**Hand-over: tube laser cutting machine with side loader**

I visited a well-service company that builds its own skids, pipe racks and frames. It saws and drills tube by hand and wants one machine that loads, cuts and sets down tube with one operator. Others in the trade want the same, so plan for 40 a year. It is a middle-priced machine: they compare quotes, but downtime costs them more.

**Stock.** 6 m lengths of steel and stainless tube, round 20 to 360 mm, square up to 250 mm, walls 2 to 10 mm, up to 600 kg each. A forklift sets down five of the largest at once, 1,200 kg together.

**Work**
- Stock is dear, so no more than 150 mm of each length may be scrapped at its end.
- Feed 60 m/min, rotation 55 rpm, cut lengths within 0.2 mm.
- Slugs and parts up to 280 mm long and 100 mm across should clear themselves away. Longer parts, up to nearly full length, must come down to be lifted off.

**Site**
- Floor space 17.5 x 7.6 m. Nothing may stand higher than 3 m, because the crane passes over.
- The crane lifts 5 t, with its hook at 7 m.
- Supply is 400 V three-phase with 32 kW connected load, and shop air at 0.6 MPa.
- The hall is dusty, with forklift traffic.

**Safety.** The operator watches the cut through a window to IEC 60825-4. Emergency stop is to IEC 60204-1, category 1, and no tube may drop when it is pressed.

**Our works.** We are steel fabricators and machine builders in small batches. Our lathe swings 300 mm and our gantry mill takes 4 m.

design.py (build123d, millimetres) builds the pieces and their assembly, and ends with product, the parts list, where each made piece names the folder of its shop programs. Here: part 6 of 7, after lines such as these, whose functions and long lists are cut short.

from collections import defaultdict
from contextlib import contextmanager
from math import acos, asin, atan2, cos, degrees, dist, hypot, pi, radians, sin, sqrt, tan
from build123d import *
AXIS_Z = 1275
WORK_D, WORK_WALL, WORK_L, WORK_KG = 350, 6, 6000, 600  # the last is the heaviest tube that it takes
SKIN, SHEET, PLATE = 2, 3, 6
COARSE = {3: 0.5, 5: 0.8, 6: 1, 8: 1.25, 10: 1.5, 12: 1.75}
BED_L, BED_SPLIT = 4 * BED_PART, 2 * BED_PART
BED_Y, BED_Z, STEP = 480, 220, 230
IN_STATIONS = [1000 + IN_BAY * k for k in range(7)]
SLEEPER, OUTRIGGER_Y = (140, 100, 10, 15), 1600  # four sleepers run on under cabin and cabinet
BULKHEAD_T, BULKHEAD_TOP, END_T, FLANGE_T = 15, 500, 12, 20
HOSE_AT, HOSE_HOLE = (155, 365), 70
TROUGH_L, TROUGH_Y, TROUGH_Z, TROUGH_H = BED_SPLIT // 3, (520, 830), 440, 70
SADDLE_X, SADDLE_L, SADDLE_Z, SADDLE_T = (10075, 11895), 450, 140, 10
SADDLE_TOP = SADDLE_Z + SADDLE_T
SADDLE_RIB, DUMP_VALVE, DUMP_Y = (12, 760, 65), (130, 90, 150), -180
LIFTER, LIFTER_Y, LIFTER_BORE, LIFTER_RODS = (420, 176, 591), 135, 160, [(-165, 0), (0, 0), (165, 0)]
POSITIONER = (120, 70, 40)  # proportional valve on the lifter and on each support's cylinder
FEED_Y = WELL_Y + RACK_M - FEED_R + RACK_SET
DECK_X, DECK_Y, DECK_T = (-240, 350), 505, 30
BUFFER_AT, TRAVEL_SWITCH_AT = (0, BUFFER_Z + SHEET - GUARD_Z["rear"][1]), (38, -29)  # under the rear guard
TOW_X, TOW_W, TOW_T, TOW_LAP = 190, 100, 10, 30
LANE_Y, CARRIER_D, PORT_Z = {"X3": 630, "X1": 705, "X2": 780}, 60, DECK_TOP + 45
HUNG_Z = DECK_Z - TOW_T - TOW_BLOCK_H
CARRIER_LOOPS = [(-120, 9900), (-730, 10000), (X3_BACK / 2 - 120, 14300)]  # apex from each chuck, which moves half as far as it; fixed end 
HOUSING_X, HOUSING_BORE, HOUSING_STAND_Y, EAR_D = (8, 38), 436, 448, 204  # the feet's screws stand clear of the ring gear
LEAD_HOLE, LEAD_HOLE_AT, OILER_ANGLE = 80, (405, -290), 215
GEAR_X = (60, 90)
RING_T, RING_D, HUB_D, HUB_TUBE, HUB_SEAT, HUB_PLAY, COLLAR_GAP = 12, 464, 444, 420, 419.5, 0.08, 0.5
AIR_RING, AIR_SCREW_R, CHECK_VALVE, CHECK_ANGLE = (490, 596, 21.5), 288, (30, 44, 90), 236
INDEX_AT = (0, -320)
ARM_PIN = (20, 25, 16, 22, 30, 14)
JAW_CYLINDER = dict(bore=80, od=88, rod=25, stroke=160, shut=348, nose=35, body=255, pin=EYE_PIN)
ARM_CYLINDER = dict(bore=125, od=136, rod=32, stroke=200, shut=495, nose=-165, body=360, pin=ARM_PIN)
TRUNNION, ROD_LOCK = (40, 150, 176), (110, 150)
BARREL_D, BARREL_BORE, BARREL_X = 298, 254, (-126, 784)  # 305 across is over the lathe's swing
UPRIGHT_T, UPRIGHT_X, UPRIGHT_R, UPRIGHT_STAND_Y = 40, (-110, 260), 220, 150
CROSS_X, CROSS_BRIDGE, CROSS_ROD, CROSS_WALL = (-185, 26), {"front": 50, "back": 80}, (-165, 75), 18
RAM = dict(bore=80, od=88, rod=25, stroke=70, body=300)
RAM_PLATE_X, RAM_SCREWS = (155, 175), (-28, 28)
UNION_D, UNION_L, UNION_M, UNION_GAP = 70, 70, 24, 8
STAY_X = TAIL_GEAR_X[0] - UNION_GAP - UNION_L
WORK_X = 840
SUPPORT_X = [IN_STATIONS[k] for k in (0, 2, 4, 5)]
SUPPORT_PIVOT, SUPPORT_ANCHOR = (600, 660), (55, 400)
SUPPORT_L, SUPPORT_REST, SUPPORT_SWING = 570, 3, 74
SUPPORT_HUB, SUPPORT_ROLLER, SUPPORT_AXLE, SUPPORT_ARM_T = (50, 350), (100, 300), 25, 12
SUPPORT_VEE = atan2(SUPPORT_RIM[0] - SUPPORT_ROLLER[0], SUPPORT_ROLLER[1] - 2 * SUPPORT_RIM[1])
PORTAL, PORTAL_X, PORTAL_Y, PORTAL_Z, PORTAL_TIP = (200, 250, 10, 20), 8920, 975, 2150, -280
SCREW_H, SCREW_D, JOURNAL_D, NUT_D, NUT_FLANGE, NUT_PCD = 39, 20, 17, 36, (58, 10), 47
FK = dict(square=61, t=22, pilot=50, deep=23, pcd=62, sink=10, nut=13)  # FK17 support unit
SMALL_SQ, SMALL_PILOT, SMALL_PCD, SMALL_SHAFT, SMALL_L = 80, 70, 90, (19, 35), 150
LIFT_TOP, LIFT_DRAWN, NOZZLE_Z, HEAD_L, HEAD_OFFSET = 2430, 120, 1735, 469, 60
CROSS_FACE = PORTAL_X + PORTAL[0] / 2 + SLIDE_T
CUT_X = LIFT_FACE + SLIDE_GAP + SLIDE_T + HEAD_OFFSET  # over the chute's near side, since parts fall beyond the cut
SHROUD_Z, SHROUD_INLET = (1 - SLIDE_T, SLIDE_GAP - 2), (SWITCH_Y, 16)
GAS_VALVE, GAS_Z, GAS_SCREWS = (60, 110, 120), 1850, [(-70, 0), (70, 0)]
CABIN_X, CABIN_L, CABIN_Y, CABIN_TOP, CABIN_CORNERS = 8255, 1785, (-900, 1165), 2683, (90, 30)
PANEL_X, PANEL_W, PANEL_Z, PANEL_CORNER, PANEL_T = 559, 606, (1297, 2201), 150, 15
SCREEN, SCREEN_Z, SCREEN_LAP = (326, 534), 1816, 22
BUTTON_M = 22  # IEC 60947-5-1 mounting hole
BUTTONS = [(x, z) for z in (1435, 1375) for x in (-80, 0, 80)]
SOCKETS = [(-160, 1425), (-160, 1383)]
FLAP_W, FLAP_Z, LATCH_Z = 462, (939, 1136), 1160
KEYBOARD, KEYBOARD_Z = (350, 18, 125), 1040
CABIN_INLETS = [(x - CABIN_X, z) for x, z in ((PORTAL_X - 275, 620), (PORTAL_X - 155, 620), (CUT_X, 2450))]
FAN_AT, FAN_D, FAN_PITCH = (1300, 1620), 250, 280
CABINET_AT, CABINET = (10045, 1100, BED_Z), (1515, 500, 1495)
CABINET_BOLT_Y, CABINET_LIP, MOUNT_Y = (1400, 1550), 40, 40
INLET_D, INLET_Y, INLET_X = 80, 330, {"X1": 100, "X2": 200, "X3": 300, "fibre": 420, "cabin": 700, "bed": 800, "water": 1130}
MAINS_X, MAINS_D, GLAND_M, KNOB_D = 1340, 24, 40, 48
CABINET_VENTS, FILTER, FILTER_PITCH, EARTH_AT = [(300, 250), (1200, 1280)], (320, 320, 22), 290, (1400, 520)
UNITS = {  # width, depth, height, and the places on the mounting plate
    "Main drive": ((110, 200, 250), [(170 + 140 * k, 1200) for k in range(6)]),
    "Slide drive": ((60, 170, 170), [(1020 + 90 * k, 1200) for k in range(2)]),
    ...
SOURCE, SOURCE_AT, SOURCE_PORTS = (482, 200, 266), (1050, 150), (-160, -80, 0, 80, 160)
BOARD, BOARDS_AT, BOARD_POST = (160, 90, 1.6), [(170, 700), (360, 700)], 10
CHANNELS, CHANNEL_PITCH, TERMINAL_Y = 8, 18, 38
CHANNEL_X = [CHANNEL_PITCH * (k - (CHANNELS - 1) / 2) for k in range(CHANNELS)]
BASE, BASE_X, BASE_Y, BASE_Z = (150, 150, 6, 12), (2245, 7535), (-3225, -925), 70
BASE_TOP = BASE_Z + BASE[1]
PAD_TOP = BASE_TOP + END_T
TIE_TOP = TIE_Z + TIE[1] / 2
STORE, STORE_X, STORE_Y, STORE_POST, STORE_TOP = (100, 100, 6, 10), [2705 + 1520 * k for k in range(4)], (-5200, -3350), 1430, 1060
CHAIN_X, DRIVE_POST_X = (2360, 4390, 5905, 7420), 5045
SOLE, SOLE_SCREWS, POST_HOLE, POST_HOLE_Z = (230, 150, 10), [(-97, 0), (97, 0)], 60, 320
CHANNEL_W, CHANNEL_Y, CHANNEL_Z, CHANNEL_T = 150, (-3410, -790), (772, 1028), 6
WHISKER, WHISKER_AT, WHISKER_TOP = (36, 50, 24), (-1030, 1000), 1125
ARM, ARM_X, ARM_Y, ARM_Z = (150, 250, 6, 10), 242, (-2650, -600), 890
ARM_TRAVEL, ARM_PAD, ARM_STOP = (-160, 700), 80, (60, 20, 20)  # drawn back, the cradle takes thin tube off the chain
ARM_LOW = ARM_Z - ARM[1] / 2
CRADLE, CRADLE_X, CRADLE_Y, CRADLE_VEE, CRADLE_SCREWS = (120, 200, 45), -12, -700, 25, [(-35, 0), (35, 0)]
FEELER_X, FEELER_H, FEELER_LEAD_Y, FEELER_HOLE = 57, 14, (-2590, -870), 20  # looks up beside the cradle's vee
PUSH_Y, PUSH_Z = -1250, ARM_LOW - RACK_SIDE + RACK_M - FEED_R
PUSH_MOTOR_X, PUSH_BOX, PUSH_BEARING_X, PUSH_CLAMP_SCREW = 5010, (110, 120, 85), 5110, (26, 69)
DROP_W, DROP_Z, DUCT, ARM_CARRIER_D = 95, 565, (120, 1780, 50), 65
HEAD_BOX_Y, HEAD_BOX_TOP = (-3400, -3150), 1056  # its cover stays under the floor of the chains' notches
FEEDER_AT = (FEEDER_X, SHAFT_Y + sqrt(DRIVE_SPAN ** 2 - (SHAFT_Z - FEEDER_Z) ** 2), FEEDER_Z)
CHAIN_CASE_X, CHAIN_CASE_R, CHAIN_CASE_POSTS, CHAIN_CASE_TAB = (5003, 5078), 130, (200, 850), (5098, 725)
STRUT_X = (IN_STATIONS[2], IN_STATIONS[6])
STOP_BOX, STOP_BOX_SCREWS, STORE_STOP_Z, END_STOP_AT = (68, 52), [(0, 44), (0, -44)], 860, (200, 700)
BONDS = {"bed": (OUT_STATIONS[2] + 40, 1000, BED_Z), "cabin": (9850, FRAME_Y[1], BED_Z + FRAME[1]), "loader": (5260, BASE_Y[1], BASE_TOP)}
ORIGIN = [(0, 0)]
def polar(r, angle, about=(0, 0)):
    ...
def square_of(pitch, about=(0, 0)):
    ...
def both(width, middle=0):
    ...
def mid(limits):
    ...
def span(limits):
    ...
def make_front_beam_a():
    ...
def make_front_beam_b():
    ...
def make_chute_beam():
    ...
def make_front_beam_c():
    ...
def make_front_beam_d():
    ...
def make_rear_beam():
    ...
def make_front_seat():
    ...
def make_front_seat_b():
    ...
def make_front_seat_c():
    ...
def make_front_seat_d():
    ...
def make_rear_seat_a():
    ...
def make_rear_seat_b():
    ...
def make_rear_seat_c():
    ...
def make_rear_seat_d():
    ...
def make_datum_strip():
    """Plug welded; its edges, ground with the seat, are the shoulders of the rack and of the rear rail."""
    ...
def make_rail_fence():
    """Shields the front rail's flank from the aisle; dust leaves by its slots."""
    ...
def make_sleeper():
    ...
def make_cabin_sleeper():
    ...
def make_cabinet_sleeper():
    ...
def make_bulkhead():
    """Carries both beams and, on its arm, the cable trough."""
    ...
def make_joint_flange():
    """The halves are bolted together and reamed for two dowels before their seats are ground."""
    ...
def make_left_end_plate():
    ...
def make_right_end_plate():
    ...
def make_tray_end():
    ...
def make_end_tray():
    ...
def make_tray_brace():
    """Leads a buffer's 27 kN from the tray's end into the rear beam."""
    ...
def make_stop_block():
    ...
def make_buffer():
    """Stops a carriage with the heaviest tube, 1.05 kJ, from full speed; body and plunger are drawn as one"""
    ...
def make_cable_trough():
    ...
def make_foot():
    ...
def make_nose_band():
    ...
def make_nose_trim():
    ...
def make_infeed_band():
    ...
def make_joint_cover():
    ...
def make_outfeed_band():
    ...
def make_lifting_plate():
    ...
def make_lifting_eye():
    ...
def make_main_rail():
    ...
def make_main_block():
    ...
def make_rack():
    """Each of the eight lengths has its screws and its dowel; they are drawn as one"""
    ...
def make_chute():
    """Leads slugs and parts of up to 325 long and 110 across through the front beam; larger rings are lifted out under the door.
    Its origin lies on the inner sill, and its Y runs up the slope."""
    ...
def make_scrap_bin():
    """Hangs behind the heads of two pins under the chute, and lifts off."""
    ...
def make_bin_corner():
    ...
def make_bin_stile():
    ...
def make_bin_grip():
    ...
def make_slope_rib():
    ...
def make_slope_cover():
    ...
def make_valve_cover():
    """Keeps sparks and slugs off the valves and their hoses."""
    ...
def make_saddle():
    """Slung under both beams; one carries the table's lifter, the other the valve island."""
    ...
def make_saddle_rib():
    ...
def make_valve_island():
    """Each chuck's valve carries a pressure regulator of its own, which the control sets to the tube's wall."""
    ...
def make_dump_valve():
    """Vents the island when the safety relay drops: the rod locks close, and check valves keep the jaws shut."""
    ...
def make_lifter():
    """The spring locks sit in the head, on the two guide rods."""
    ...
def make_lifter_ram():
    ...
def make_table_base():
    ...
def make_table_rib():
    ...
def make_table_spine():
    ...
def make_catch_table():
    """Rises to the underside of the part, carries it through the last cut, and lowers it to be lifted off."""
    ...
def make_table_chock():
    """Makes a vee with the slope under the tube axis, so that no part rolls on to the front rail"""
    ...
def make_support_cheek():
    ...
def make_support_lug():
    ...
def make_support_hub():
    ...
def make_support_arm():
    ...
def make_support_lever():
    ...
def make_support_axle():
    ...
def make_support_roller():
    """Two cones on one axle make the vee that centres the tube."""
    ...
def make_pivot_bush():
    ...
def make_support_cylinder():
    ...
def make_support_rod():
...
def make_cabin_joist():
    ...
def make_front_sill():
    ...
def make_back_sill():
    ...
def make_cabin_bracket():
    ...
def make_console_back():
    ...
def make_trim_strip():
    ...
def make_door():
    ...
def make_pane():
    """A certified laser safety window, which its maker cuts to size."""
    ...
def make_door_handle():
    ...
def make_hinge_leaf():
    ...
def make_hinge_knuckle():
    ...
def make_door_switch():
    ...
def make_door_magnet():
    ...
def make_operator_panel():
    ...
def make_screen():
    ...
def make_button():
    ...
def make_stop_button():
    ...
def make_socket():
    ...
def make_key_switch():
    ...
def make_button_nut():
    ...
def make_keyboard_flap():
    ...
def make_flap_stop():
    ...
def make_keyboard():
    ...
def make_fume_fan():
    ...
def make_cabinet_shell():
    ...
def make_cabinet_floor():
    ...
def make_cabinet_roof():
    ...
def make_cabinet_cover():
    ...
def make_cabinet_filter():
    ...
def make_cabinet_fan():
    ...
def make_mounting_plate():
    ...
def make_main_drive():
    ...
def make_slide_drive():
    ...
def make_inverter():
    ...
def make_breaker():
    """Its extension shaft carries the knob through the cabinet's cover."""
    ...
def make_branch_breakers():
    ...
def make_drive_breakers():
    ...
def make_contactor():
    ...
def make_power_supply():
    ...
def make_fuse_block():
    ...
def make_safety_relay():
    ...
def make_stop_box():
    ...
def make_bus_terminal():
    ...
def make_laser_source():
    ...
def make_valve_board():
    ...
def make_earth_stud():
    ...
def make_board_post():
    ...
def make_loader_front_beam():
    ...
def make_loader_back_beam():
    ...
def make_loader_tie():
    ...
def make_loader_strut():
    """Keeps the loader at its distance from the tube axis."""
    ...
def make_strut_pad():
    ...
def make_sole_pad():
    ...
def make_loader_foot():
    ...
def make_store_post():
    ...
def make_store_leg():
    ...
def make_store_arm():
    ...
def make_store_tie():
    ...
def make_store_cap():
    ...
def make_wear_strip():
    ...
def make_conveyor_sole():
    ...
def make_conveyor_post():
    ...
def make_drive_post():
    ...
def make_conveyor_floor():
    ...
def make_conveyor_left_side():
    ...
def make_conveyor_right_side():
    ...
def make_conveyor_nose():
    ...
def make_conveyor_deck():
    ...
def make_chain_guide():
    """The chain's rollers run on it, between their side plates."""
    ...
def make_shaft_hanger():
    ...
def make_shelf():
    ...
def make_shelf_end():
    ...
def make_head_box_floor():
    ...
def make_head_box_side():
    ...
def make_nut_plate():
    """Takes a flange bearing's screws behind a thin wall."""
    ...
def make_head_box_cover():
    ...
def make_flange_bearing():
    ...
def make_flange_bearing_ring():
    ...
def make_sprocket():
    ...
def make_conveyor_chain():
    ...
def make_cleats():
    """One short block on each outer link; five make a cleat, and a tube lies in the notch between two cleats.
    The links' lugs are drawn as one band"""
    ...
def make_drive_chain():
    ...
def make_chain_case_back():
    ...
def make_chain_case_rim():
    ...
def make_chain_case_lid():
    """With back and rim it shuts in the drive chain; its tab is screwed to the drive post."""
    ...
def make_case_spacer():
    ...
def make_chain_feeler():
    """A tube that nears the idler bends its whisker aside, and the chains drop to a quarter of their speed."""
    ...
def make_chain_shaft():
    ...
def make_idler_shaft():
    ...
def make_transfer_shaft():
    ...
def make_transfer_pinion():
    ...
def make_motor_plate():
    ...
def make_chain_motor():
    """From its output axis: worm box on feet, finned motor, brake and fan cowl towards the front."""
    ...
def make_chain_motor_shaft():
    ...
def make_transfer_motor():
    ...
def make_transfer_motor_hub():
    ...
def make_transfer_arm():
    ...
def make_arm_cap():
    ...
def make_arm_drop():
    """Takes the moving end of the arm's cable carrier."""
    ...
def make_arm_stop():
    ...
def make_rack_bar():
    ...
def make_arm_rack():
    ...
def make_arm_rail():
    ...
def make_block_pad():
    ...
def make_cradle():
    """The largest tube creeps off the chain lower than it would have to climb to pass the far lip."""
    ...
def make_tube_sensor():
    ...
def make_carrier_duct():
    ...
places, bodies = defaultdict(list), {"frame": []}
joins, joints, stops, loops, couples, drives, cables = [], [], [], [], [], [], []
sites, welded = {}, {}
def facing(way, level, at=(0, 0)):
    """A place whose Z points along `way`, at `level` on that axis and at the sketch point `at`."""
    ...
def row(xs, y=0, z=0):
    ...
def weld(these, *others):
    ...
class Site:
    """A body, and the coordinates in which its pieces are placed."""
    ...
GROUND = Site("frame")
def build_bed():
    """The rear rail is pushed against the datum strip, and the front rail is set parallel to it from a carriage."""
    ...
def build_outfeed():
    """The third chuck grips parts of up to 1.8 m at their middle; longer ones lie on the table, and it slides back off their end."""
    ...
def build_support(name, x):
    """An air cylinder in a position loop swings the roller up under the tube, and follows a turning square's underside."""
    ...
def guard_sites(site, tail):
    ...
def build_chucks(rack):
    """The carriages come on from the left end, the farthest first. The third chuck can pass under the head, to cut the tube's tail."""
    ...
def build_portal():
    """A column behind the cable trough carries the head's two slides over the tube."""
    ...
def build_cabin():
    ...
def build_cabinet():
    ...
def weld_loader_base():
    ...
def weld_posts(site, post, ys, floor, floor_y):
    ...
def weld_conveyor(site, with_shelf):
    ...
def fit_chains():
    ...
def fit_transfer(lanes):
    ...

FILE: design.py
def build_loader():
    with GROUND.bench("loader base", "-Y"):
        weld_loader_base()
    GROUND.screws("Screw M10x50", "+Z", PAD_TOP + 40, [(x, BASE_Y[1]) for x in STRUT_X])
    lanes = [GROUND.at(Pos(x, 0, 0)) for x in CHAIN_X]
    for k, lane in enumerate(lanes, 1):
        with lane.bench(f"conveyor {k}", travel=1000):
            weld_conveyor(lane, k == 2)
        lane.screws("Screw M10x20", "+Z", PAD_TOP + SOLE[2], [(u, y + v) for y in BASE_Y for u, v in SOLE_SCREWS])
        feeler = lane.at(facing("-X", -CHANNEL_W / 2, WHISKER_AT))
        feeler.put("Chain feeler")
        feeler.screws("Screw M5x20", "+Z", FEELER_H, SWITCH_SCREWS)
    post = GROUND.at(Pos(DRIVE_POST_X, 0, 0))
    with post.bench("drive post"):
        floor = weld_posts(post, "Drive post", BASE_Y[:1], "Head box floor", HEAD_BOX_Y)
        sides = weld(post.put("Head box side", row((-CHANNEL_W / 2, CHANNEL_W / 2 - CHANNEL_T))), floor)
        weld(post.put("Head box cover", way="-Y", travel=300), sides)
    post.screws("Screw M10x20", "+Z", PAD_TOP + SOLE[2], [(u, BASE_Y[0] + v) for u, v in SOLE_SCREWS])
    fit_chains()
    fit_transfer(lanes)


def load_tube():
    tube_site = sites["A1"].joint("slide", "tube", "+X", range=[0, 60], loose=True)
    tube_site.put("Workpiece", Pos(WORK_X, 0, 0), "+X", 9600)


def build_machine():
    rack = build_bed()
    build_outfeed()
    for k, x in reversed(list(enumerate(SUPPORT_X, 1))):
        build_support(f"support {k}", x)
    build_chucks(rack)
    build_portal()
    build_cabin()
    build_cabinet()
    build_loader()
    for place in [facing("+Y", STORE_Y[0] + STORE[1] / 2, (x, STORE_STOP_Z)) for x in STORE_X] + [facing("+X", BED_L + FLANGE_T, END_STOP_AT)]:
        GROUND.at(place).put("Stop box")
        GROUND.at(place).screws("Screw M5x10", "+Z", SHEET, STOP_BOX_SCREWS)
    for *at, z in BONDS.values():
        GROUND.screws("Earth stud", "+Z", z, [at])
    load_tube()
    lay_cables()


def copies(name, piece):
    return [place * piece for place in places[name]]


# ======== Cables and hoses
POWER, FEEDER, SIGNAL, SENSOR = (14, "black rubber"), (10, "black rubber"), (8, "dark grey rubber"), (4, "dark grey rubber")
MAINS, EARTH, FIBRE, HOSE, THIN_HOSE = (MAINS_D, "black rubber"), (6, "green rubber"), (12, "yellow rubber"), (10, "blue rubber"), (6, "blue rubber")
LEAD_PITCH, FIBRE_BEND, FLOOR_RUN, RISER_AT = 15, 200, 45, 930
CABINET_SITE = GROUND.at(Pos(*CABINET_AT))


def lay(kind, corners):
    """Straight runs from corner to corner; a corner is rounded to four diameters unless it has a radius of its own."""
    d, finish = kind
    runs = [b[1] - a[1] for a, b in zip(corners, corners[1:])]
    marks = [(*corners[0][:2], runs[0])]
    for k, (body, corner, bend) in enumerate(corners[1:-1], 1):
        before, after = runs[k - 1:k + 1]
        room = min(before.length / (1 if k == 1 else 2), after.length / (1 if k == len(runs) - 1 else 2))
        reach = min(room, (bend or 4 * d) * tan(radians(before.get_angle(after)) / 2))
        marks += [(body, corner - before.normalized() * reach, before), (body, corner + after.normalized() * reach, after)]
    marks.append((*corners[-1][:2], runs[-1]))
    marks = [mark for mark, following in zip(marks, marks[1:]) if (mark[1] - following[1]).length > 1] + marks[-1:]
    cables.append({"d": d, "finish": finish, "through": [[body, [round(v, 1) for v in at], [round(v, 3) for v in way.normalized()]] for body, at, way in marks]})


def strand(trunk, k):
    """The k-th of up to nine leads that run side by side."""
    shift = Vector(*[(0, 1, -1)[n % 3] for n in (k, k // 3, k + k // 3)]) * LEAD_PITCH
    return [(body, corner + shift, bend) for body, corner, bend in trunk]


def terminal(name, k=0, top=False, across=0, rise=60):
    """The start of a lead on the terminal strip of a unit in the cabinet."""
    (_, depth, high), spots = UNITS[name]
    (x, z), side = spots[k], 1 if top else -1
    return CABINET_SITE.via(*[(x + across, MOUNT_Y + depth - 30, z + side * (high / 2 + 12 + out)) for out in (0, rise)])


def branch(across, rise):
    return terminal("Branch breakers", across=across, rise=rise)


def earth_point():
    return CABINET_SITE.via(*[(EARTH_AT[0], MOUNT_Y + y, EARTH_AT[1]) for y in (20, 100)])


def board_terminal(n, x, y):
    return sites[f"board {n}"].via((x, y, BOARD_POST + BOARD[2]), (x, y, 70))


def source_port(k, rise=70, bend=None):
    x, y, z = SOURCE_AT[0] + SOURCE_PORTS[k], SOURCE_AT[1], PLATE + SOURCE[2] + 15
    return CABINET_SITE.via((x, y, z), (x, y, z + rise), bend=bend)


def outlet(name, low=FLOOR_RUN, high=400, bend=None):
    """Down through the cabinet's floor."""
    return CABINET_SITE.via((INLET_X[name], INLET_Y, high), (INLET_X[name], INLET_Y, low - BED_Z), bend=bend)


def plug(axis, out=48):
    return sites[f"{axis} plug"].via((0, -out, 0), (0, 0, 0))


def wire_cabinet():
    def link(kind, start, end, *between):
        lay(kind, start + CABINET_SITE.via(*between) + end[::-1])

    front, behind = INLET_Y + 70, CABINET[1] + 400
    to_shop = [(MAINS_X, INLET_Y, 330), *[(MAINS_X, y, MAINS_D / 2 - BED_Z) for y in (INLET_Y, behind)]]
    link(MAINS, terminal("Breaker", rise=100), [], *to_shop)
    lay(EARTH, earth_point() + CABINET_SITE.via(*to_shop, bend=4 * MAINS_D))
    link(POWER, terminal("Breaker", top=True, rise=45), branch(70, 0)[:1])
    link(POWER, branch(-70, 45), terminal("Contactor", 0, True)[:1])
    link(POWER, terminal("Contactor", 0), terminal("Contactor", 1))
    link(SIGNAL, branch(-95, 35), terminal("Power supply", top=True))
    link(POWER, branch(-5, 300), source_port(4))
    fed = [(name, k) for name in ("Main drive", "Slide drive", "Inverter") for k in range(len(UNITS[name][1]))]
    link(POWER, terminal("Contactor", 1, True)[:1], terminal("Drive breakers", across=230)[:1])
    for k, unit in enumerate(fed):
        start, end = terminal("Drive breakers", top=True, across=54 * k - 243, rise=45), terminal(*unit, True)
        lay(FEEDER, start + [(body, Vector(at.X, CABINET_AT[1] + front, at.Z), bend) for body, at, bend in (start[1], end[1])] + end[::-1])
    link(SIGNAL, terminal("Bus terminal", top=True), terminal(*fed[0], across=-30, rise=150))
    link(SENSOR, terminal("Safety relay", top=True), terminal(*fed[5], across=-40))
    for a, b in zip(fed, fed[1:]):
        link(SENSOR, terminal(*a, across=20, rise=25), terminal(*b, across=-20, rise=25))
    link(FEEDER, terminal("Power supply", across=15, rise=48), terminal("Fuse block", across=12))
    for n, name in enumerate(("Safety relay", "Bus terminal")):
        link(SENSOR, terminal("Fuse block", across=5 * n - 15, rise=37 + 10 * n), terminal(name, across=12, rise=37 + 10 * n))
    for k in range(2):
        link(SENSOR, terminal("Safety relay", 0, True, 6 + 6 * k, 55), terminal("Contactor", k, True, -22, 40))
    link(SENSOR, terminal("Safety relay", across=4), source_port(1))
    link(SIGNAL, terminal("Bus terminal", across=80), source_port(1))
    for n in range(len(BOARDS_AT)):
        link(SENSOR, terminal("Safety relay", across=8, rise=62), board_terminal(n, -73.5, 1.5))
        for k, x in enumerate(CHANNEL_X, CHANNELS * n):
            link(SENSOR, terminal("Bus terminal", 0, True, -15 - 5 * k, 80 - 3 * k), board_terminal(n, x, -TERMINAL_Y))
    link(SENSOR, terminal("Fuse block", across=-4), [], *[(CABINET_VENTS[0][0], y, CABINET_VENTS[0][1]) for y in (front + 10, CABINET[1] + SKIN - 34)])
    link(HOSE, source_port(3), [], *[(INLET_X["water"], y, z) for y, z in ((INLET_Y, 357), (INLET_Y, HOSE[0] / 2 - BED_Z), (behind, HOSE[0] / 2 - BED_Z))])


def island_port(k):
    """The start of a twin hose behind one of the eight valves."""
    x, z = SADDLE_X[0] + 25 * k - 87.5, SADDLE_TOP + 20
    return GROUND.via((x, 55, z), (x, HOSE_AT[0], z))


def wire_carriage(n, apex, fixed_end):
    """Both servos, the sensors and the jaws' air reach carriage n through its carrier, whose loop stands at `apex`."""
    axis, spindle = f"X{n}", f"A{n}"
    site, lane, low = sites[axis], LANE_Y[axis], TROUGH_Z + SHEET + CARRIER_D / 2
    high, over = PORT_Z if axis == "X2" else HUNG_Z - CARRIER_D / 2, TROUGH_Z + TROUGH_H + 80
    loop = GROUND.via((fixed_end, lane, low)) + site.via((apex, lane, low - AXIS_Z), (apex, lane, high), bend=(AXIS_Z + high - low) / 2)
    lay((CARRIER_D, "black plastic"), loop + site.via((TOW_X + 30, lane, high)))
    turn, inside = fixed_end + 250, DECK_Y - 55
    trunk = GROUND.via((turn, RISER_AT, FLOOR_RUN), (turn, RISER_AT, over), (turn, lane, over), (fixed_end + 80, lane, low)) + loop
    if axis != "X2":
        trunk += site.via(*[(TOW_X + TOW_W + 30, lane, z) for z in (high, PORT_Z)])
    trunk += site.via((TOW_X, lane, PORT_Z), (TOW_X, inside, PORT_Z))
    if n == 1:
        onward = site.via((TOW_X + 22, FEED_Y, PORT_Z), (TOW_X, 60, PORT_Z))
        behind, to_servo = [], []
        to_index = site.via(*[(UPRIGHT_X[0] + UPRIGHT_T + out, *TAIL_INDEX) for out in (60, 15)])
        to_jaws = [site.via(*[(port, y, z) for y, z in ((inside, PORT_Z), (150, 0), (UNION_D / 2, 0))]) for port in both(24, STAY_X + UNION_L / 2)]
    else:
        behind = site.via((GEAR_X[1] + 30, *LEAD_HOLE_AT), (-22, *LEAD_HOLE_AT))
        onward = behind + site.via((-22, 235, -280))
        to_servo = site.via((-22, 235, DRIVE_AT[1]), (-22, -130, DRIVE_AT[1]))
        to_index = site.via(*[(HOUSING_X[0] - out, *INDEX_AT) for out in (50, 15)])
        to_jaws = [strand(onward, 1) + site.via((-35, *inlet), (HOUSING_X[1], *inlet)) for inlet in AIR_INLETS]
    down = outlet(axis)
    lay(POWER, terminal("Main drive", 2 * n - 2) + strand(down + trunk + behind, 3) + plug(axis))
    lay(POWER, terminal("Main drive", 2 * n - 1) + down + trunk + onward + to_servo + plug(spindle, 80))
    lay(SENSOR, terminal("Bus terminal", across=10 * n - 95) + strand(down + trunk + onward, 2) + to_index)
    for tail in (False, True) if n == 1 else (False,):
        switch = guard_sites(site, tail)["rear"].via(*[(-out, *TRAVEL_SWITCH_AT) for out in (60, 15)])
        lay(SENSOR, terminal("Main drive", 2 * n - 2, across=35 + 8 * tail) + strand(down + trunk, 5) + site.via((-120, inside, PORT_Z)) * tail + switch)
    beside = SADDLE_X[0] + 260 + 30 * n
    for end in to_jaws:
        lay(HOSE, island_port(3 + n) + strand(GROUND.via((beside, HOSE_AT[0], 170), (beside, 700, FLOOR_RUN)) + trunk, 1) + end)


def pipe_chucks():
    for name, rotor in (("middle", sites["A2"]), ("third", sites["A3"])):
        ends = [sites[f"{name} jaw {k} cylinder"].via((55, 85, 0), (55, JAW_CYLINDER["od"] / 2, 0)) for k in range(1, 5)]
        for end, sweep in zip(ends, (80, 170, -70)):
            way = 1 if sweep > 0 else -1
            port = [polar(CHECK_VALVE[2] / 2 + out, CHECK_ANGLE + 90 * way, CHECK_AT) for out in (0, 22)]
            round_hub = [polar(HUB_SEAT / 2 + 14, CHECK_ANGLE + a) for a in range(30 * way, sweep + way, 20 * way)]
            lay(THIN_HOSE, rotor.via(*[(GEAR_X[1] + 5, *p) for p in port + round_hub]) + end)
        lay(THIN_HOSE, rotor.via(*[(GEAR_X[1] + out, *CHECK_AT) for out in (CHECK_VALVE[0], CHECK_VALVE[0] + 24)]) + ends[3])
    for k in range(4):
        port = RAM_PLATE_X[1] + 45
        lay(THIN_HOSE, sites["A1"].at(Rot(90 * k, 0, 0)).via((BARREL_X[0] - 1, 6, 0), (port, 6, 0), (port, CROSS_ROD[1] - RAM["od"] / 2, 0)))


def wire_bed():
    island, z = SADDLE_X[0], SADDLE_TOP + 20
    x = CABINET_AT[0] + INLET_X["bed"]
    to_island = outlet("bed") + GROUND.via((x, 0, FLOOR_RUN), (island + 400, 0, FLOOR_RUN))
    for k, bay in enumerate(SUPPORT_X):
        port, sensor = [sites[f"support {k + 1} cylinder"].via((u, 0, -HOSE_AT[0]), (u, 0, -ARM_CYLINDER["od"] / 2 - POSITIONER[2])) for u in (110, 160)]
        along = GROUND.via((island - 200, *HOSE_AT), (bay + 300, *HOSE_AT))
        lay(HOSE, island_port(k) + strand(along, k) + port)
        lay(SENSOR, terminal("Bus terminal", across=25 + 10 * k) + to_island + GROUND.via((island + 330, *HOSE_AT)) + strand(along, k + 4) + sensor)
    lifter = SADDLE_X[1] - LIFTER[0] / 2 - POSITIONER[2]
    lay(HOSE, island_port(7) + GROUND.via((island + 200, *HOSE_AT), (lifter, *HOSE_AT)))
    lay(SENSOR, terminal("Bus terminal", across=72) + to_island + strand(GROUND.via((island + 330, *HOSE_AT), (lifter, *HOSE_AT)), 6))
    dump_in, dump_out = both(DUMP_VALVE[0], island)[::-1]
    lay(SENSOR, terminal("Safety relay", across=16) + to_island + GROUND.via(*[(u, DUMP_Y, z + 80) for u in (island + 280, dump_in)]))
    lay(HOSE, GROUND.via(*[(island + 250, y, HOSE[0] / 2) for y in (OUTRIGGER_Y + 400, 0)], (island + 250, DUMP_Y, z), (dump_in, DUMP_Y, z)))
    lay(HOSE, GROUND.via((dump_out, DUMP_Y, z), (island - 200, DUMP_Y, z), (island - 200, 0, z), (island - 120, 0, z)))
    for n, level in enumerate(both(16, z)):
        for u in CHANNEL_X:
            lay(SENSOR, board_terminal(n, u, TERMINAL_Y) + to_island + GROUND.via((island + 280, u / 2, level), (island + 120, u / 2, level)))
    lay(SENSOR, terminal("Bus terminal", across=65) + to_island + GROUND.via((island + 280, 0, z), (island + 120, 0, z)))
    crossing = mid(IN_STATIONS[4:6])
    trunk = outlet("bed") + GROUND.via((x, mid(TROUGH_Y), FLOOR_RUN), (crossing, mid(TROUGH_Y), FLOOR_RUN))
    half, (end_y, end_z), store_y = STOP_BOX[0] / 2, END_STOP_AT, STORE_Y[0] + (STORE[1] + STOP_BOX[1]) / 2
    to_end = [(BED_L + FLANGE_T + STOP_BOX[1] / 2, *p) for p in ((mid(TROUGH_Y), FLOOR_RUN), (end_y, FLOOR_RUN), (end_y, end_z - half))]
    lay(SENSOR, terminal("Safety relay", across=-17) + trunk[:-1] + GROUND.via(*to_end))
    beam_y, under = BASE_Y[0] + BASE[0] / 3, BASE_Z - SENSOR[0]
    for post in STORE_X:  # tied under the loader's beam and the rack's tie
        along, flank = post - STORE[0] / 3, post - STORE[0] / 2 - 2 * SENSOR[0]
        to_rack = [(crossing, beam_y, FLOOR_RUN), (along, beam_y, under), (along, store_y + STORE[1], under)]
        to_box = [(u, store_y, w) for u, w in ((flank, under), (flank, BASE_TOP), (post, BASE_TOP), (post, STORE_STOP_Z - half))]
        lay(SENSOR, terminal("Safety relay", across=-17) + strand(trunk, 7) + GROUND.via(*to_rack, *to_box))
    for k, chain in enumerate(CHAIN_X):
        side, (y, w) = chain - (CHANNEL_W + WHISKER[2]) / 2, WHISKER_AT
        lay(SENSOR, terminal("Bus terminal", across=84 + 3 * k) + trunk + GROUND.via((crossing, y, FLOOR_RUN), (side, y, FLOOR_RUN), (side, y, w - WHISKER[1] / 2)))
    for name, (u, v, top) in BONDS.items():
        beside = (u + 100, v) if name == "bed" else (u, v + 130) if name == "loader" else (u, v - 70)
        start = trunk if name == "loader" else outlet("bed" if name == "bed" else "cabin")
        lay(EARTH, earth_point() + strand(start, 8) + GROUND.via((*beside, FLOOR_RUN), (*beside, top + 14), (u, v, top + 14)))
    for k, (end, rise, y, z) in enumerate(((FEEDER_AT[0] - 55, FEEDER_AT[0] - 152, FEEDER_AT[1] - 360, FEEDER_AT[2] + 150), (PUSH_MOTOR_X + SMALL_SQ / 2, crossing - 120, PUSH_Y - 170, PUSH_Z))):
        lay(POWER, terminal("Inverter", k) + strand(trunk + GROUND.via((crossing, y, FLOOR_RUN), (rise, y, FLOOR_RUN)), k) + GROUND.via((rise, y, z), (end, y, z)))
    for k in range(1, 5):
        arm, r = sites[f"transfer {k}"], ARM_CARRIER_D / 2
        duct, low, high = GROUND.beside(arm), TIE_TOP + SKIN + r, DROP_Z + r
        fixed_end, apex = BASE_Y[1] - 95 - DUCT[1] + 40, ARM_Y[0] + (high - low + ARM_TRAVEL[1]) / 2 + 75
        loop = duct.via((0, fixed_end, low)) + arm.via((0, apex, low), (0, apex, high), bend=(high - low) / 2)
        lay((ARM_CARRIER_D, "black plastic"), loop + arm.via((0, ARM_Y[0] + 30 + CHANNEL_T / 2, high)))
        top = ARM_Z + ARM[1] / 2 + FEELER_H - 3
        to_duct = GROUND.via((crossing, fixed_end - 100, FLOOR_RUN)) + duct.via(*[(u, fixed_end - 100, z) for u, z in ((115, FLOOR_RUN), (115, low), (0, low))])
        in_arm = arm.via((0, FEELER_LEAD_Y[0], high), *[(0, y, ARM_LOW + 30) for y in FEELER_LEAD_Y], *[(u, FEELER_LEAD_Y[1], top) for u in (0, FEELER_X)], (FEELER_X, CRADLE_Y - 18, top))
        lay(SENSOR, terminal("Bus terminal", across=20 + 10 * k) + strand(trunk + to_duct, k + 2) + loop + in_arm)


def into_cabin(inlet, inside):
    x, z = CABIN_INLETS[inlet]
    outside = CABINET_AT[1] + INLET_Y
    return outlet("cabin") + GROUND.via((CABIN_X + x, outside, FLOOR_RUN), (CABIN_X + x, outside, z), (CABIN_X + x, inside, z))


def wire_head():
    x, over = CABIN_X + CABIN_INLETS[1][0], PORTAL_Z + PORTAL[1] / 2 + 60
    head, saddle = sites["head"], Site("Y")
    trunk = into_cabin(1, PORTAL_Y) + GROUND.via((x, PORTAL_Y, over), (x, 700, over))
    festoon = trunk + GROUND.via((x, 450, over + 220)) + saddle.via((PORTAL_X, 160, over + 220), (CROSS_FACE + 60, 160, over + 220))
    lay(POWER, terminal("Slide drive", 0) + strand(trunk, 1) + GROUND.via((CROSS_FACE + 150, 460, over)) + plug("Y", 55))
    lay(POWER, terminal("Slide drive", 1) + festoon + saddle.via((CUT_X, 160, LIFT_TOP + 195)) + plug("Z", 55))
    lay(SIGNAL, terminal("Bus terminal", across=-10) + strand(festoon, 2) + saddle.via((CUT_X + 150, 160, over + 180)) + head.via((62, 13, 560), (62, 13, 322)))
    for k, (axis, way_there) in enumerate((("Y", trunk + GROUND.via((x, PORTAL_TIP - 40, over), (CROSS_FACE + 10, PORTAL_TIP - 40, over))), ("Z", festoon)), 3):
        base, ((near, y), (far, _)), end = sites[f"{axis} base"], switch_places(axis), slide_length(axis) + 30
        lay(SENSOR, terminal("Bus terminal", across=-10 * k) + strand(way_there, k) + base.via(*[(u, v, SHROUD_INLET[1]) for u, v in ((end, 150 if axis == "Z" else -130), (end, y), (far + 18, y))]))
        lay(SENSOR, base.via((far - 18, y, 10), (near + 18, y, 10)))
    behind, top = OUTRIGGER_Y - 80, CABIN_INLETS[2][1]
    arch = GROUND.via((CUT_X, behind, 25), (CUT_X, behind, top), (CUT_X, 900, top), (CUT_X, 500, top + 120), bend=FIBRE_BEND)
    down = outlet("fibre", 25, 500, FIBRE_BEND)
    lay(FIBRE, source_port(0, 215, FIBRE_BEND) + down + arch + head.via((0, 0, HEAD_L + 280), (0, 0, HEAD_L), bend=FIBRE_BEND))
    lay(HOSE, source_port(2, 190) + strand(down + arch, 1) + head.via((0, 90, HEAD_L + 200), (0, 90, 435), (0, 25, 435)))
    inlet, coil, feed = [sites["gas"].via(*[(GAS_VALVE[0] / 2, y, GAS_VALVE[2] / 2 + out) for out in (120, 0)]) for y in (35, 0, -35)]
    indoors = arch[:2] + GROUND.via((CUT_X, PORTAL_Y + 60, top))
    lay(HOSE, GROUND.via((CUT_X, OUTRIGGER_Y + 400, HOSE[0] / 2)) + strand(indoors, 2) + inlet)
    lay(SENSOR, terminal("Bus terminal", across=-20) + strand(down + indoors, 3) + coil)
    lay(HOSE, feed[::-1] + strand(GROUND.via((CUT_X, 800, top)) + arch[3:], 2) + head.via((62, -13, HEAD_L + 280), (62, -13, 322)))


def wire_console():
    x, top, y = CABIN_X + CABIN_INLETS[0][0], CABIN_TOP - 120, CABIN_Y[0] + 20
    panel, cabin = GROUND.at(Pos(CABIN_X + PANEL_X, y, 0)), GROUND.at(Pos(CABIN_X, 0, 0))
    trunk = strand(into_cabin(0, PORTAL_Y), 5) + GROUND.via((x, PORTAL_Y, top))
    foot, crown = both(SCREEN[1], SCREEN_Z)
    for k, (name, across) in enumerate((("Fuse block", 3), ("Bus terminal", 0))):
        lay(SIGNAL, terminal(name, across=across) + trunk + panel.via((100 + 20 * k, 0, top), (100 + 20 * k, 0, crown)))
    for k, (u, z) in enumerate((BUTTONS[-1], (0, LATCH_Z))):
        lay(SENSOR, terminal("Safety relay", across=-4 - 5 * k) + trunk + panel.via((220 + 10 * k, 0, top), (220 + 10 * k, 0, z), (u + BUTTON_M / 2, 0, z)))
    u, z = DOOR_SWITCH_AT
    lay(SENSOR, terminal("Safety relay", across=-14) + trunk + cabin.via((u + 40, y + 10, top), (u + 40, y + 10, z), (u + 40, CABIN_Y[0] - 7, z), (u + 12, CABIN_Y[0] - 7, z)))
    for u, z in BUTTONS[:-1] + SOCKETS:
        beside = u + (foot - z) / 4
        lay(SENSOR, panel.via((beside, 0, foot), (beside, 0, z), (u + BUTTON_M / 2, 0, z)))
    board_end = sites["flap"].via(*[(PANEL_X + KEYBOARD[0] / 2 + out, FRONT_WALL[1] + 8, KEYBOARD_Z - 40) for out in (25, 0)])
    lay(SENSOR, panel.via((150, 12, foot), (190, 12, FLAP_Z[1])) + board_end)
    fan = cabin.via(*[(FAN_AT[0], CABIN_Y[1] + 160, z) for z in (FLOOR_RUN, FAN_AT[1] - FAN_D / 2 - 3)])
    lay(SIGNAL, branch(15, 330) + strand(outlet("cabin"), 6) + fan)


def lay_cables():
    wire_cabinet()
    for n, (apex, fixed_end) in enumerate(CARRIER_LOOPS, 1):
        wire_carriage(n, apex, fixed_end)
    pipe_chucks()
    wire_bed()
    wire_head()
    wire_console()


# ======== Materials, finishes and bought units
S235, S355, DC01, C45, CRMO = "mild steel S235", "structural steel S355", "steel DC01", "steel C45", "alloy steel 42CrMo4"
SHAFTING, IRON, ALU, POM, ACRYLIC, FR4 = "hardened shaft steel", "cast iron", "aluminium 6061-T6", "acetal (POM)", "acrylic", "FR4"
WHITE, LIGHT, GREY, SLATE, DARK, BLACK = "#f4f4f2 paint", "#d4d4d4 paint", "#8a8a8a paint", "#62666e paint", "#303032 paint", "#0c0c0c paint"
BLUE, NAVY, GREEN = "#0a32d8 paint", "#3a4f8c paint", "#6cd284 plastic"
ZINC, OILED, NICKEL, ANODISED, BRIGHT = "zinc steel", "blackened steel", "nickel", "aluminium", "steel"

SERVO_UNIT = "AC servo motor 400 V 2.9 kW, 18.6 N m, 180 flange, absolute encoder"
SMALL_SERVO_UNIT = "AC servo motor 400 V 750 W, 2.4 N m, 80 flange, absolute encoder, 24 V brake"
REDUCER_UNIT = "planetary reducer 8:1, size 150, 450 N m, clamping input hub"
SLEW_UNIT = "sealed crossed roller bearing 380 x 480 x 30 with bolt holes"
SPINDLE_BEARING_UNIT = "ball bearing 61856, 280 x 350 x 33"

UNION_UNIT = "rotary union for air, four passages with check valves, M24 x 1.5"
JAW_CYLINDER_UNIT = "compact air cylinder ISO 21287 80 x 160 with swivel flange and rod eye"
ARM_CYLINDER_UNIT = "air cylinder ISO 15552 125 x 200 with trunnion block, rod eye, position transducer, proportional valve and spring rod lock"
RAM_UNIT = "tandem air cylinder 80 x 70, two pistons, with rod clevis"
LIFTER_UNIT = "guided compact air cylinder 160 x 500 with position transducer, proportional valve and two spring rod locks of 8 kN"
SUPPORT_UNIT = "fixed bearing unit FK17, two angular contact bearings"
CROSS_SCREW_UNIT, LIFT_SCREW_UNIT = "ball screw 20 x 20 with nut, 477 long", "ball screw 20 x 10 with nut, 627 long"
HEAD_UNIT = "fibre laser cutting head 4 kW, QBH, F100/F200, 24 V focus motor, capacitive nozzle"
HINGE_UNIT = "weld-on friction torque hinge 16 x 100, 3 N m"
FLANGE_BEARING_UNIT = "flanged bearing UCFL207"
CONVEYOR_UNIT = "attachment roller chain 16B-1, 210 links, with polyurethane cleats"
FEEDER_UNIT = "worm gear motor with brake, 400 V 1.5 kW, 18 rpm, 520 N m"
PUSH_UNIT = "hollow shaft gear motor with clamping collar and encoder, 400 V 750 W, 75 rpm, 70 N m"


def male(d, pitch, start, end):
    return {"male": True, "d": d, "pitch": pitch, "from": [0, 0, start], "to": [0, 0, end]}


def male_along_x(d, pitch, start, end):
    return {"male": True, "d": d, "pitch": pitch, "from": [start, 0, 0], "to": [end, 0, 0]}


def tapped(d, axis, limits, points, pitch=None):
    ends = [[list(facing(f"+{axis}", level, p).position) for level in limits] for p in points]
    return [{"male": False, "d": d, "pitch": pitch or COARSE[d], "from": start, "to": end} for start, end in ends]


def block_threads(rail):
    return tapped(rail["tap"], "Z", (rail["top"], rail["top"] - rail["deep"]), square_of(rail["holes"]))


def made(folder, material, finish, **more):
    return {"folder": folder, "material": material, "finish": finish, **more}


def bought(name, finish=None, grams=None, **more):
    return {"bought": name, **({"finish": finish} if finish else {}), **({"grams": grams} if grams else {}), **more}


BUTTON_THREAD = [male(BUTTON_M, 1, 0, -13)]
TRUNNION_THREADS = [hole for side in (-1, 1) for hole in tapped(ARM_PIN[2], "Z", (side * TRUNNION[2] / 2, side * (TRUNNION[2] / 2 - 24)), ORIGIN, 2)]
SCREW_THREAD = [male_along_x(JOURNAL_D, 1, -FK["deep"] - FK["nut"] - 1, -FK["deep"])]
SPACER_THREADS = tapped(6, "Z", (0, 14), ORIGIN) + tapped(6, "Z", (span(CHAIN_CASE_X), span(CHAIN_CASE_X) - 14), ORIGIN)


def turning(angle):
    return {"A1": angle, "A2": angle, "A3": angle}


def third_jaws(opening):
    return {"third jaw 1": opening, "third jaw 2": opening}


def supporting(angle):
    return {"support 3": angle, "support 4": angle}


PIERCE = AXIS_Z + WORK_D / 2 + 3 - (NOZZLE_Z - LIFT_DRAWN)
SUPPORT_UP = int(degrees(asin((AXIS_Z - (WORK_D / cos(SUPPORT_VEE) + SUPPORT_ROLLER[0]) / 2 - SUPPORT_PIVOT[1]) / SUPPORT_L))) - SUPPORT_REST

if __name__ == "__main__":
    build_machine()
    assembly = Compound(children=[
        *copies("Front beam A", make_front_beam_a()),  # Front beam A
        *copies("Front beam B", make_front_beam_b()),  # Front beam B
        *copies("Chute beam", make_chute_beam()),  # Chute beam
        *copies("Front beam C", make_front_beam_c()),  # Front beam C
        *copies("Front beam D", make_front_beam_d()),  # Front beam D
        *copies("Rear beam", make_rear_beam()),  # Rear beam
        *copies("Front seat", make_front_seat()),  # Front seat
        *copies("Front seat B", make_front_seat_b()),  # Front seat B
        *copies("Front seat C", make_front_seat_c()),  # Front seat C
        *copies("Front seat D", make_front_seat_d()),  # Front seat D
        *copies("Rear seat A", make_rear_seat_a()),  # Rear seat A
        *copies("Rear seat B", make_rear_seat_b()),  # Rear seat B
        *copies("Rear seat C", make_rear_seat_c()),  # Rear seat C
        *copies("Rear seat D", make_rear_seat_d()),  # Rear seat D
        *copies("Datum strip", make_datum_strip()),  # Datum strip
        *copies("Rail fence", make_rail_fence()),  # Rail fence
        *copies("Sleeper", make_sleeper()),  # Sleeper
        *copies("Cabin sleeper", make_cabin_sleeper()),  # Cabin sleeper
        *copies("Cabinet sleeper", make_cabinet_sleeper()),  # Cabinet sleeper
        *copies("Bulkhead", make_bulkhead()),  # Bulkhead
        *copies("Joint flange", make_joint_flange()),  # Joint flange
        *copies("Left end plate", make_left_end_plate()),  # Left end plate
        *copies("Right end plate", make_right_end_plate()),  # Right end plate
        *copies("Tray end", make_tray_end()),  # Tray end
        *copies("End tray", make_end_tray()),  # End tray
        *copies("Tray brace", make_tray_brace()),  # Tray brace
        *copies("Stop block", make_stop_block()),  # Stop block
        *copies("Buffer", make_buffer()),  # Buffer
        *copies("Cable trough", make_cable_trough()),  # Cable trough
        *copies("Foot", make_foot()),  # Foot
        *copies("Nose band", make_nose_band()),  # Nose band
        *copies("Nose trim", make_nose_trim()),  # Nose trim
        *copies("Infeed band", make_infeed_band()),  # Infeed band
        *copies("Joint cover", make_joint_cover()),  # Joint cover
        *copies("Outfeed band", make_outfeed_band()),  # Outfeed band
        *copies("Lifting plate", make_lifting_plate()),  # Lifting plate
        *copies("Lifting eye", make_lifting_eye()),  # Lifting eye
        *copies("Main rail", make_main_rail()),  # Main rail
        *copies("Main block", make_main_block()),  # Main block
        *copies("Rack", make_rack()),  # Rack
        *copies("Chute", make_chute()),  # Chute
        *copies("Scrap bin", make_scrap_bin()),  # Scrap bin
        *copies("Bin corner", make_bin_corner()),  # Bin corner
        *copies("Bin stile", make_bin_stile()),  # Bin stile
        *copies("Bin grip", make_bin_grip()),  # Bin grip
        *copies("Slope rib", make_slope_rib()),  # Slope rib
        *copies("Slope cover", make_slope_cover()),  # Slope cover
        *copies("Valve cover", make_valve_cover()),  # Valve cover
        *copies("Saddle", make_saddle()),  # Saddle
        *copies("Saddle rib", make_saddle_rib()),  # Saddle rib
        *copies("Valve island", make_valve_island()),  # Valve island
        *copies("Dump valve", make_dump_valve()),  # Dump valve
        *copies("Lifter", make_lifter()),  # Lifter
        *copies("Lifter ram", make_lifter_ram()),  # Lifter ram
        *copies("Table base", make_table_base()),  # Table base
        *copies("Table rib", make_table_rib()),  # Table rib
        *copies("Table spine", make_table_spine()),  # Table spine
        *copies("Catch table", make_catch_table()),  # Catch table
        *copies("Table chock", make_table_chock()),  # Table chock
        *copies("Support cheek", make_support_cheek()),  # Support cheek
        *copies("Support lug", make_support_lug()),  # Support lug
        *copies("Support hub", make_support_hub()),  # Support hub
        *copies("Support arm", make_support_arm()),  # Support arm
        *copies("Support lever", make_support_lever()),  # Support lever
        *copies("Support axle", make_support_axle()),  # Support axle
        *copies("Support roller", make_support_roller()),  # Support roller
        *copies("Pivot bush", make_pivot_bush()),  # Pivot bush
        *copies("Support cylinder", make_support_cylinder()),  # Support cylinder
        *copies("Support rod", make_support_rod()),  # Support rod
        *copies("Arm pin", make_arm_pin()),  # Arm pin
        *copies("Eye pin", make_eye_pin()),  # Eye pin
        *copies("Link pin", make_link_pin()),  # Link pin
        *copies("Reducer", make_reducer()),  # Reducer
        *copies("Reducer output", make_reducer_output()),  # Reducer output
        *copies("Reducer input", make_reducer_input()),  # Reducer input
        *copies("Servo", make_servo()),  # Servo
        *copies("Servo rotor", make_servo_rotor()),  # Servo rotor
        *copies("Feed pinion", make_feed_pinion()),  # Feed pinion
        *copies("Chuck pinion", make_chuck_pinion()),  # Chuck pinion
        *copies("End washer", make_end_washer()),  # End washer
        *copies("Mesh ring", make_mesh_ring()),  # Mesh ring
        *copies("Lubricator", make_lubricator()),  # Lubricator
        *copies("Rear deck", make_rear_deck()),  # Rear deck
        *copies("Chuck deck", make_chuck_deck()),  # Chuck deck
        *copies("Carriage shoe", make_carriage_shoe()),  # Carriage shoe
        *copies("Carriage leg", make_carriage_leg()),  # Carriage leg
        *copies("Carriage gusset", make_carriage_gusset()),  # Carriage gusset
        *copies("Tow arm", make_tow_arm()),  # Tow arm
        *copies("Long tow arm", make_long_tow_arm()),  # Long tow arm
        *copies("Tow block", make_tow_block()),  # Tow block
        *copies("Striker", make_striker()),  # Striker
        *copies("Skirt", make_skirt()),  # Skirt
        *copies("Stop bar", make_stop_bar()),  # Stop bar
        *copies("Tail stop bar", make_tail_stop_bar()),  # Tail stop bar
        *copies("Front guard block", make_front_guard_block()),  # Front guard block
        *copies("Rear guard block", make_rear_guard_block()),  # Rear guard block
        *copies("Front guard", make_front_guard()),  # Front guard
        *copies("Rear guard", make_rear_guard()),  # Rear guard
        *copies("Front tail guard", make_front_tail_guard()),  # Front tail guard
        *copies("Rear tail guard", make_rear_tail_guard()),  # Rear tail guard
        *copies("Housing foot", make_housing_foot()),  # Housing foot
        *copies("Index sensor", make_index_sensor()),  # Index sensor
        *copies("Travel switch", make_travel_switch()),  # Travel switch
        *copies("Chuck housing", make_chuck_housing()),  # Chuck housing
        *copies("Chuck bearing outer", make_chuck_bearing_outer()),  # Chuck bearing outer
        *copies("Chuck bearing inner", make_chuck_bearing_inner()),  # Chuck bearing inner
        *copies("Air seal ring", make_air_seal_ring()),  # Air seal ring
        *copies("Ring gear", make_ring_gear()),  # Ring gear
        *copies("Check valve", make_check_valve()),  # Check valve
        *copies("Rotor hub", make_rotor_hub()),  # Rotor hub
        *copies("Hub collar", make_hub_collar()),  # Hub collar
        *copies("Jaw ring", make_jaw_ring()),  # Jaw ring
        *copies("Ring spacer", make_ring_spacer()),  # Ring spacer
        *copies("Short post", make_short_post()),  # Short post
        *copies("Long post", make_long_post()),  # Long post
        *copies("Jaw link", make_jaw_link()),  # Jaw link
        *copies("Link bush", make_link_bush()),  # Link bush
        *copies("Faceplate", make_faceplate()),  # Faceplate
        *copies("Jaw slider", make_jaw_slider()),  # Jaw slider
        *copies("Gib", make_gib()),  # Gib
        *copies("Roller yoke", make_roller_yoke()),  # Roller yoke
        *copies("Toothed jaw", make_toothed_jaw()),  # Toothed jaw
        *copies("Yoke riser", make_yoke_riser()),  # Yoke riser
        *copies("Jaw roller", make_jaw_roller()),  # Jaw roller
        *copies("Needle bearing", make_needle_bearing()),  # Needle bearing
        *copies("Roller axle", make_roller_axle()),  # Roller axle
        *copies("Jaw cylinder", make_jaw_cylinder()),  # Jaw cylinder
        *copies("Jaw rod", make_jaw_rod()),  # Jaw rod
        *copies("Chuck back", make_chuck_back()),  # Chuck back
        *copies("Arch", make_arch()),  # Arch
        *copies("Chuck front", make_chuck_front()),  # Chuck front
        *copies("Front ring", make_front_ring()),  # Front ring
        *copies("Pinion case", make_pinion_case()),  # Pinion case
        *copies("Pinion lid", make_pinion_lid()),  # Pinion lid
        *copies("Tub front", make_tub_front()),  # Tub front
        *copies("Tub back", make_tub_back()),  # Tub back
        *copies("Tub end", make_tub_end()),  # Tub end
        *copies("Hatch", make_hatch()),  # Hatch
        *copies("Vent", make_vent()),  # Vent
        *copies("Tail upright", make_tail_upright()),  # Tail upright
        *copies("Nose upright", make_nose_upright()),  # Nose upright
        *copies("Spindle bearing outer", make_spindle_bearing_outer()),  # Spindle bearing outer
        *copies("Spindle bearing inner", make_spindle_bearing_inner()),  # Spindle bearing inner
        *copies("Barrel", make_barrel()),  # Barrel
        *copies("Barrel cover", make_barrel_cover()),  # Barrel cover
        *copies("Tail spacer", make_tail_spacer()),  # Tail spacer
        *copies("Tail gear", make_tail_gear()),  # Tail gear
        *copies("Rotary union", make_rotary_union()),  # Rotary union
        *copies("Union spindle", make_union_spindle()),  # Union spindle
        *copies("Union stay", make_union_stay()),  # Union stay
        *copies("Nose plate", make_nose_plate()),  # Nose plate
        *copies("Grip slider", make_grip_slider()),  # Grip slider
        *copies("Grip jaw", make_grip_jaw()),  # Grip jaw
        *copies("Grip roller", make_grip_roller()),  # Grip roller
        *copies("Front crosshead", make_front_crosshead()),  # Front crosshead
        *copies("Back crosshead", make_back_crosshead()),  # Back crosshead
        *copies("Grip cylinder", make_grip_cylinder()),  # Grip cylinder
        *copies("Grip rod", make_grip_rod()),  # Grip rod
        *copies("Cylinder plate", make_cylinder_plate()),  # Cylinder plate
        *copies("Tie rod", make_tie_rod()),  # Tie rod
        *copies("Rear hood", make_rear_hood()),  # Rear hood
        *copies("Rear hood back", make_rear_hood_back()),  # Rear hood back
        *copies("Rear hood front", make_rear_hood_front()),  # Rear hood front
        *copies("Rear hood apron", make_rear_hood_apron()),  # Rear hood apron
        *copies("Workpiece", make_workpiece()),  # Workpiece
        *copies("Plinth foot", make_plinth_foot()),  # Plinth foot
        *copies("Plinth", make_plinth()),  # Plinth
        *copies("Column", make_column()),  # Column
        *copies("Gas valve", make_gas_valve()),  # Gas valve
        *copies("Portal beam", make_portal_beam()),  # Portal beam
        *copies("Cross base", make_cross_base()),  # Cross base
        *copies("Lift base", make_lift_base()),  # Lift base
        *copies("Head plate", make_head_plate()),  # Head plate
        *copies("Cross riser", make_cross_riser()),  # Cross riser
        *copies("Lift riser", make_lift_riser()),  # Lift riser
        *copies("Cross shroud", make_cross_shroud()),  # Cross shroud
        *copies("Lift shroud", make_lift_shroud()),  # Lift shroud
        *copies("Shroud end", make_shroud_end()),  # Shroud end
        *copies("Cross rail", make_cross_rail()),  # Cross rail
        *copies("Lift rail", make_lift_rail()),  # Lift rail
        *copies("Small block", make_small_block()),  # Small block
        *copies("Motor bracket", make_motor_bracket()),  # Motor bracket
        *copies("Nut block", make_nut_block()),  # Nut block
        *copies("End block", make_end_block()),  # End block
        *copies("Screw support", make_screw_support()),  # Screw support
        *copies("Screw support ring", make_screw_support_ring()),  # Screw support ring
        *copies("End bearing outer", make_end_bearing_outer()),  # End bearing outer
        *copies("End bearing inner", make_end_bearing_inner()),  # End bearing inner
        *copies("Cross screw", make_cross_screw()),  # Cross screw
        *copies("Cross nut", make_cross_nut()),  # Cross nut
        *copies("Lift screw", make_lift_screw()),  # Lift screw
        *copies("Lift nut", make_lift_nut()),  # Lift nut
        *copies("Buffer ring", make_buffer_ring()),  # Buffer ring
        *copies("Coupling", make_coupling()),  # Coupling
        *copies("Slide servo", make_slide_servo()),  # Slide servo
        *copies("Slide servo rotor", make_slide_servo_rotor()),  # Slide servo rotor
        *copies("Limit switch", make_limit_switch()),  # Limit switch
        *copies("Cutting head", make_cutting_head()),  # Cutting head
        *copies("Nozzle", make_nozzle()),  # Nozzle
        *copies("Cabin front", make_cabin_front()),  # Cabin front
        *copies("Cabin side", make_cabin_side()),  # Cabin side
        *copies("Cabin back", make_cabin_back()),  # Cabin back
        *copies("Cabin roof", make_cabin_roof()),  # Cabin roof
        *copies("Cabin post", make_cabin_post()),  # Cabin post
        *copies("Console post", make_console_post()),  # Console post
        *copies("Cabin rail", make_cabin_rail()),  # Cabin rail
        *copies("Cabin joist", make_cabin_joist()),  # Cabin joist
        *copies("Front sill", make_front_sill()),  # Front sill
        *copies("Back sill", make_back_sill()),  # Back sill
        *copies("Cabin bracket", make_cabin_bracket()),  # Cabin bracket
        *copies("Console back", make_console_back()),  # Console back
        *copies("Trim strip", make_trim_strip()),  # Trim strip
        *copies("Door", make_door()),  # Door
        *copies("Pane", make_pane()),  # Pane
        *copies("Door handle", make_door_handle()),  # Door handle
        *copies("Hinge leaf", make_hinge_leaf()),  # Hinge leaf
        *copies("Hinge knuckle", make_hinge_knuckle()),  # Hinge knuckle
        *copies("Door switch", make_door_switch()),  # Door switch
        *copies("Door magnet", make_door_magnet()),  # Door magnet
        *copies("Operator panel", make_operator_panel()),  # Operator panel
        *copies("Screen", make_screen()),  # Screen
        *copies("Button", make_button()),  # Button
        *copies("Stop button", make_stop_button()),  # Stop button
        *copies("Socket", make_socket()),  # Socket
        *copies("Key switch", make_key_switch()),  # Key switch
        *copies("Button nut", make_button_nut()),  # Button nut
        *copies("Keyboard flap", make_keyboard_flap()),  # Keyboard flap
        *copies("Flap stop", make_flap_stop()),  # Flap stop
        *copies("Keyboard", make_keyboard()),  # Keyboard
        *copies("Fume fan", make_fume_fan()),  # Fume fan
        *copies("Cabinet shell", make_cabinet_shell()),  # Cabinet shell
        *copies("Cabinet floor", make_cabinet_floor()),  # Cabinet floor
        *copies("Cabinet roof", make_cabinet_roof()),  # Cabinet roof
        *copies("Cabinet cover", make_cabinet_cover()),  # Cabinet cover
        *copies("Cabinet filter", make_cabinet_filter()),  # Cabinet filter
        *copies("Cabinet fan", make_cabinet_fan()),  # Cabinet fan
        *copies("Mounting plate", make_mounting_plate()),  # Mounting plate
        *copies("Main drive", make_main_drive()),  # Main drive
        *copies("Slide drive", make_slide_drive()),  # Slide drive
        *copies("Inverter", make_inverter()),  # Inverter
        *copies("Breaker", make_breaker()),  # Breaker
        *copies("Branch breakers", make_branch_breakers()),  # Branch breakers
        *copies("Drive breakers", make_drive_breakers()),  # Drive breakers
        *copies("Contactor", make_contactor()),  # Contactor
        *copies("Power supply", make_power_supply()),  # Power supply
        *copies("Fuse block", make_fuse_block()),  # Fuse block
        *copies("Safety relay", make_safety_relay()),  # Safety relay
        *copies("Stop box", make_stop_box()),  # Stop box
        *copies("Bus terminal", make_bus_terminal()),  # Bus terminal
        *copies("Laser source", make_laser_source()),  # Laser source
        *copies("Valve board", make_valve_board()),  # Valve board
        *copies("Earth stud", make_earth_stud()),  # Earth stud
        *copies("Board post", make_board_post()),  # Board post
        *copies("Loader front beam", make_loader_front_beam()),  # Loader front beam
        *copies("Loader back beam", make_loader_back_beam()),  # Loader back beam
        *copies("Loader tie", make_loader_tie()),  # Loader tie
        *copies("Loader strut", make_loader_strut()),  # Loader strut
        *copies("Strut pad", make_strut_pad()),  # Strut pad
        *copies("Sole pad", make_sole_pad()),  # Sole pad
        *copies("Loader foot", make_loader_foot()),  # Loader foot
        *copies("Store post", make_store_post()),  # Store post
        *copies("Store leg", make_store_leg()),  # Store leg
        *copies("Store arm", make_store_arm()),  # Store arm
        *copies("Store tie", make_store_tie()),  # Store tie
        *copies("Store cap", make_store_cap()),  # Store cap
        *copies("Wear strip", make_wear_strip()),  # Wear strip
        *copies("Conveyor sole", make_conveyor_sole()),  # Conveyor sole
        *copies("Conveyor post", make_conveyor_post()),  # Conveyor post
        *copies("Drive post", make_drive_post()),  # Drive post
        *copies("Conveyor floor", make_conveyor_floor()),  # Conveyor floor
        *copies("Conveyor left side", make_conveyor_left_side()),  # Conveyor left side
        *copies("Conveyor right side", make_conveyor_right_side()),  # Conveyor right side
        *copies("Conveyor nose", make_conveyor_nose()),  # Conveyor nose
        *copies("Conveyor deck", make_conveyor_deck()),  # Conveyor deck
        *copies("Chain guide", make_chain_guide()),  # Chain guide
        *copies("Shaft hanger", make_shaft_hanger()),  # Shaft hanger
        *copies("Shelf", make_shelf()),  # Shelf
        *copies("Shelf end", make_shelf_end()),  # Shelf end
        *copies("Head box floor", make_head_box_floor()),  # Head box floor
        *copies("Head box side", make_head_box_side()),  # Head box side
        *copies("Nut plate", make_nut_plate()),  # Nut plate
        *copies("Head box cover", make_head_box_cover()),  # Head box cover
        *copies("Flange bearing", make_flange_bearing()),  # Flange bearing
        *copies("Flange bearing ring", make_flange_bearing_ring()),  # Flange bearing ring
        *copies("Sprocket", make_sprocket()),  # Sprocket
        *copies("Conveyor chain", make_conveyor_chain()),  # Conveyor chain
        *copies("Cleats", make_cleats()),  # Cleats
        *copies("Drive chain", make_drive_chain()),  # Drive chain
        *copies("Chain case back", make_chain_case_back()),  # Chain case back
        *copies("Chain case rim", make_chain_case_rim()),  # Chain case rim
        *copies("Chain case lid", make_chain_case_lid()),  # Chain case lid
        *copies("Case spacer", make_case_spacer()),  # Case spacer
        *copies("Chain feeler", make_chain_feeler()),  # Chain feeler
        *copies("Chain shaft", make_chain_shaft()),  # Chain shaft
        *copies("Idler shaft", make_idler_shaft()),  # Idler shaft
        *copies("Transfer shaft", make_transfer_shaft()),  # Transfer shaft
        *copies("Transfer pinion", make_transfer_pinion()),  # Transfer pinion
        *copies("Motor plate", make_motor_plate()),  # Motor plate
        *copies("Chain motor", make_chain_motor()),  # Chain motor
        *copies("Chain motor shaft", make_chain_motor_shaft()),  # Chain motor shaft
        *copies("Transfer motor", make_transfer_motor()),  # Transfer motor
        *copies("Transfer motor hub", make_transfer_motor_hub()),  # Transfer motor hub
        *copies("Transfer arm", make_transfer_arm()),  # Transfer arm
        *copies("Arm cap", make_arm_cap()),  # Arm cap
        *copies("Arm drop", make_arm_drop()),  # Arm drop
        *copies("Arm stop", make_arm_stop()),  # Arm stop
        *copies("Rack bar", make_rack_bar()),  # Rack bar
        *copies("Arm rack", make_arm_rack()),  # Arm rack
        *copies("Arm rail", make_arm_rail()),  # Arm rail
        *copies("Block pad", make_block_pad()),  # Block pad
        *copies("Cradle", make_cradle()),  # Cradle
        *copies("Tube sensor", make_tube_sensor()),  # Tube sensor
        *copies("Carrier duct", make_carrier_duct()),  # Carrier duct
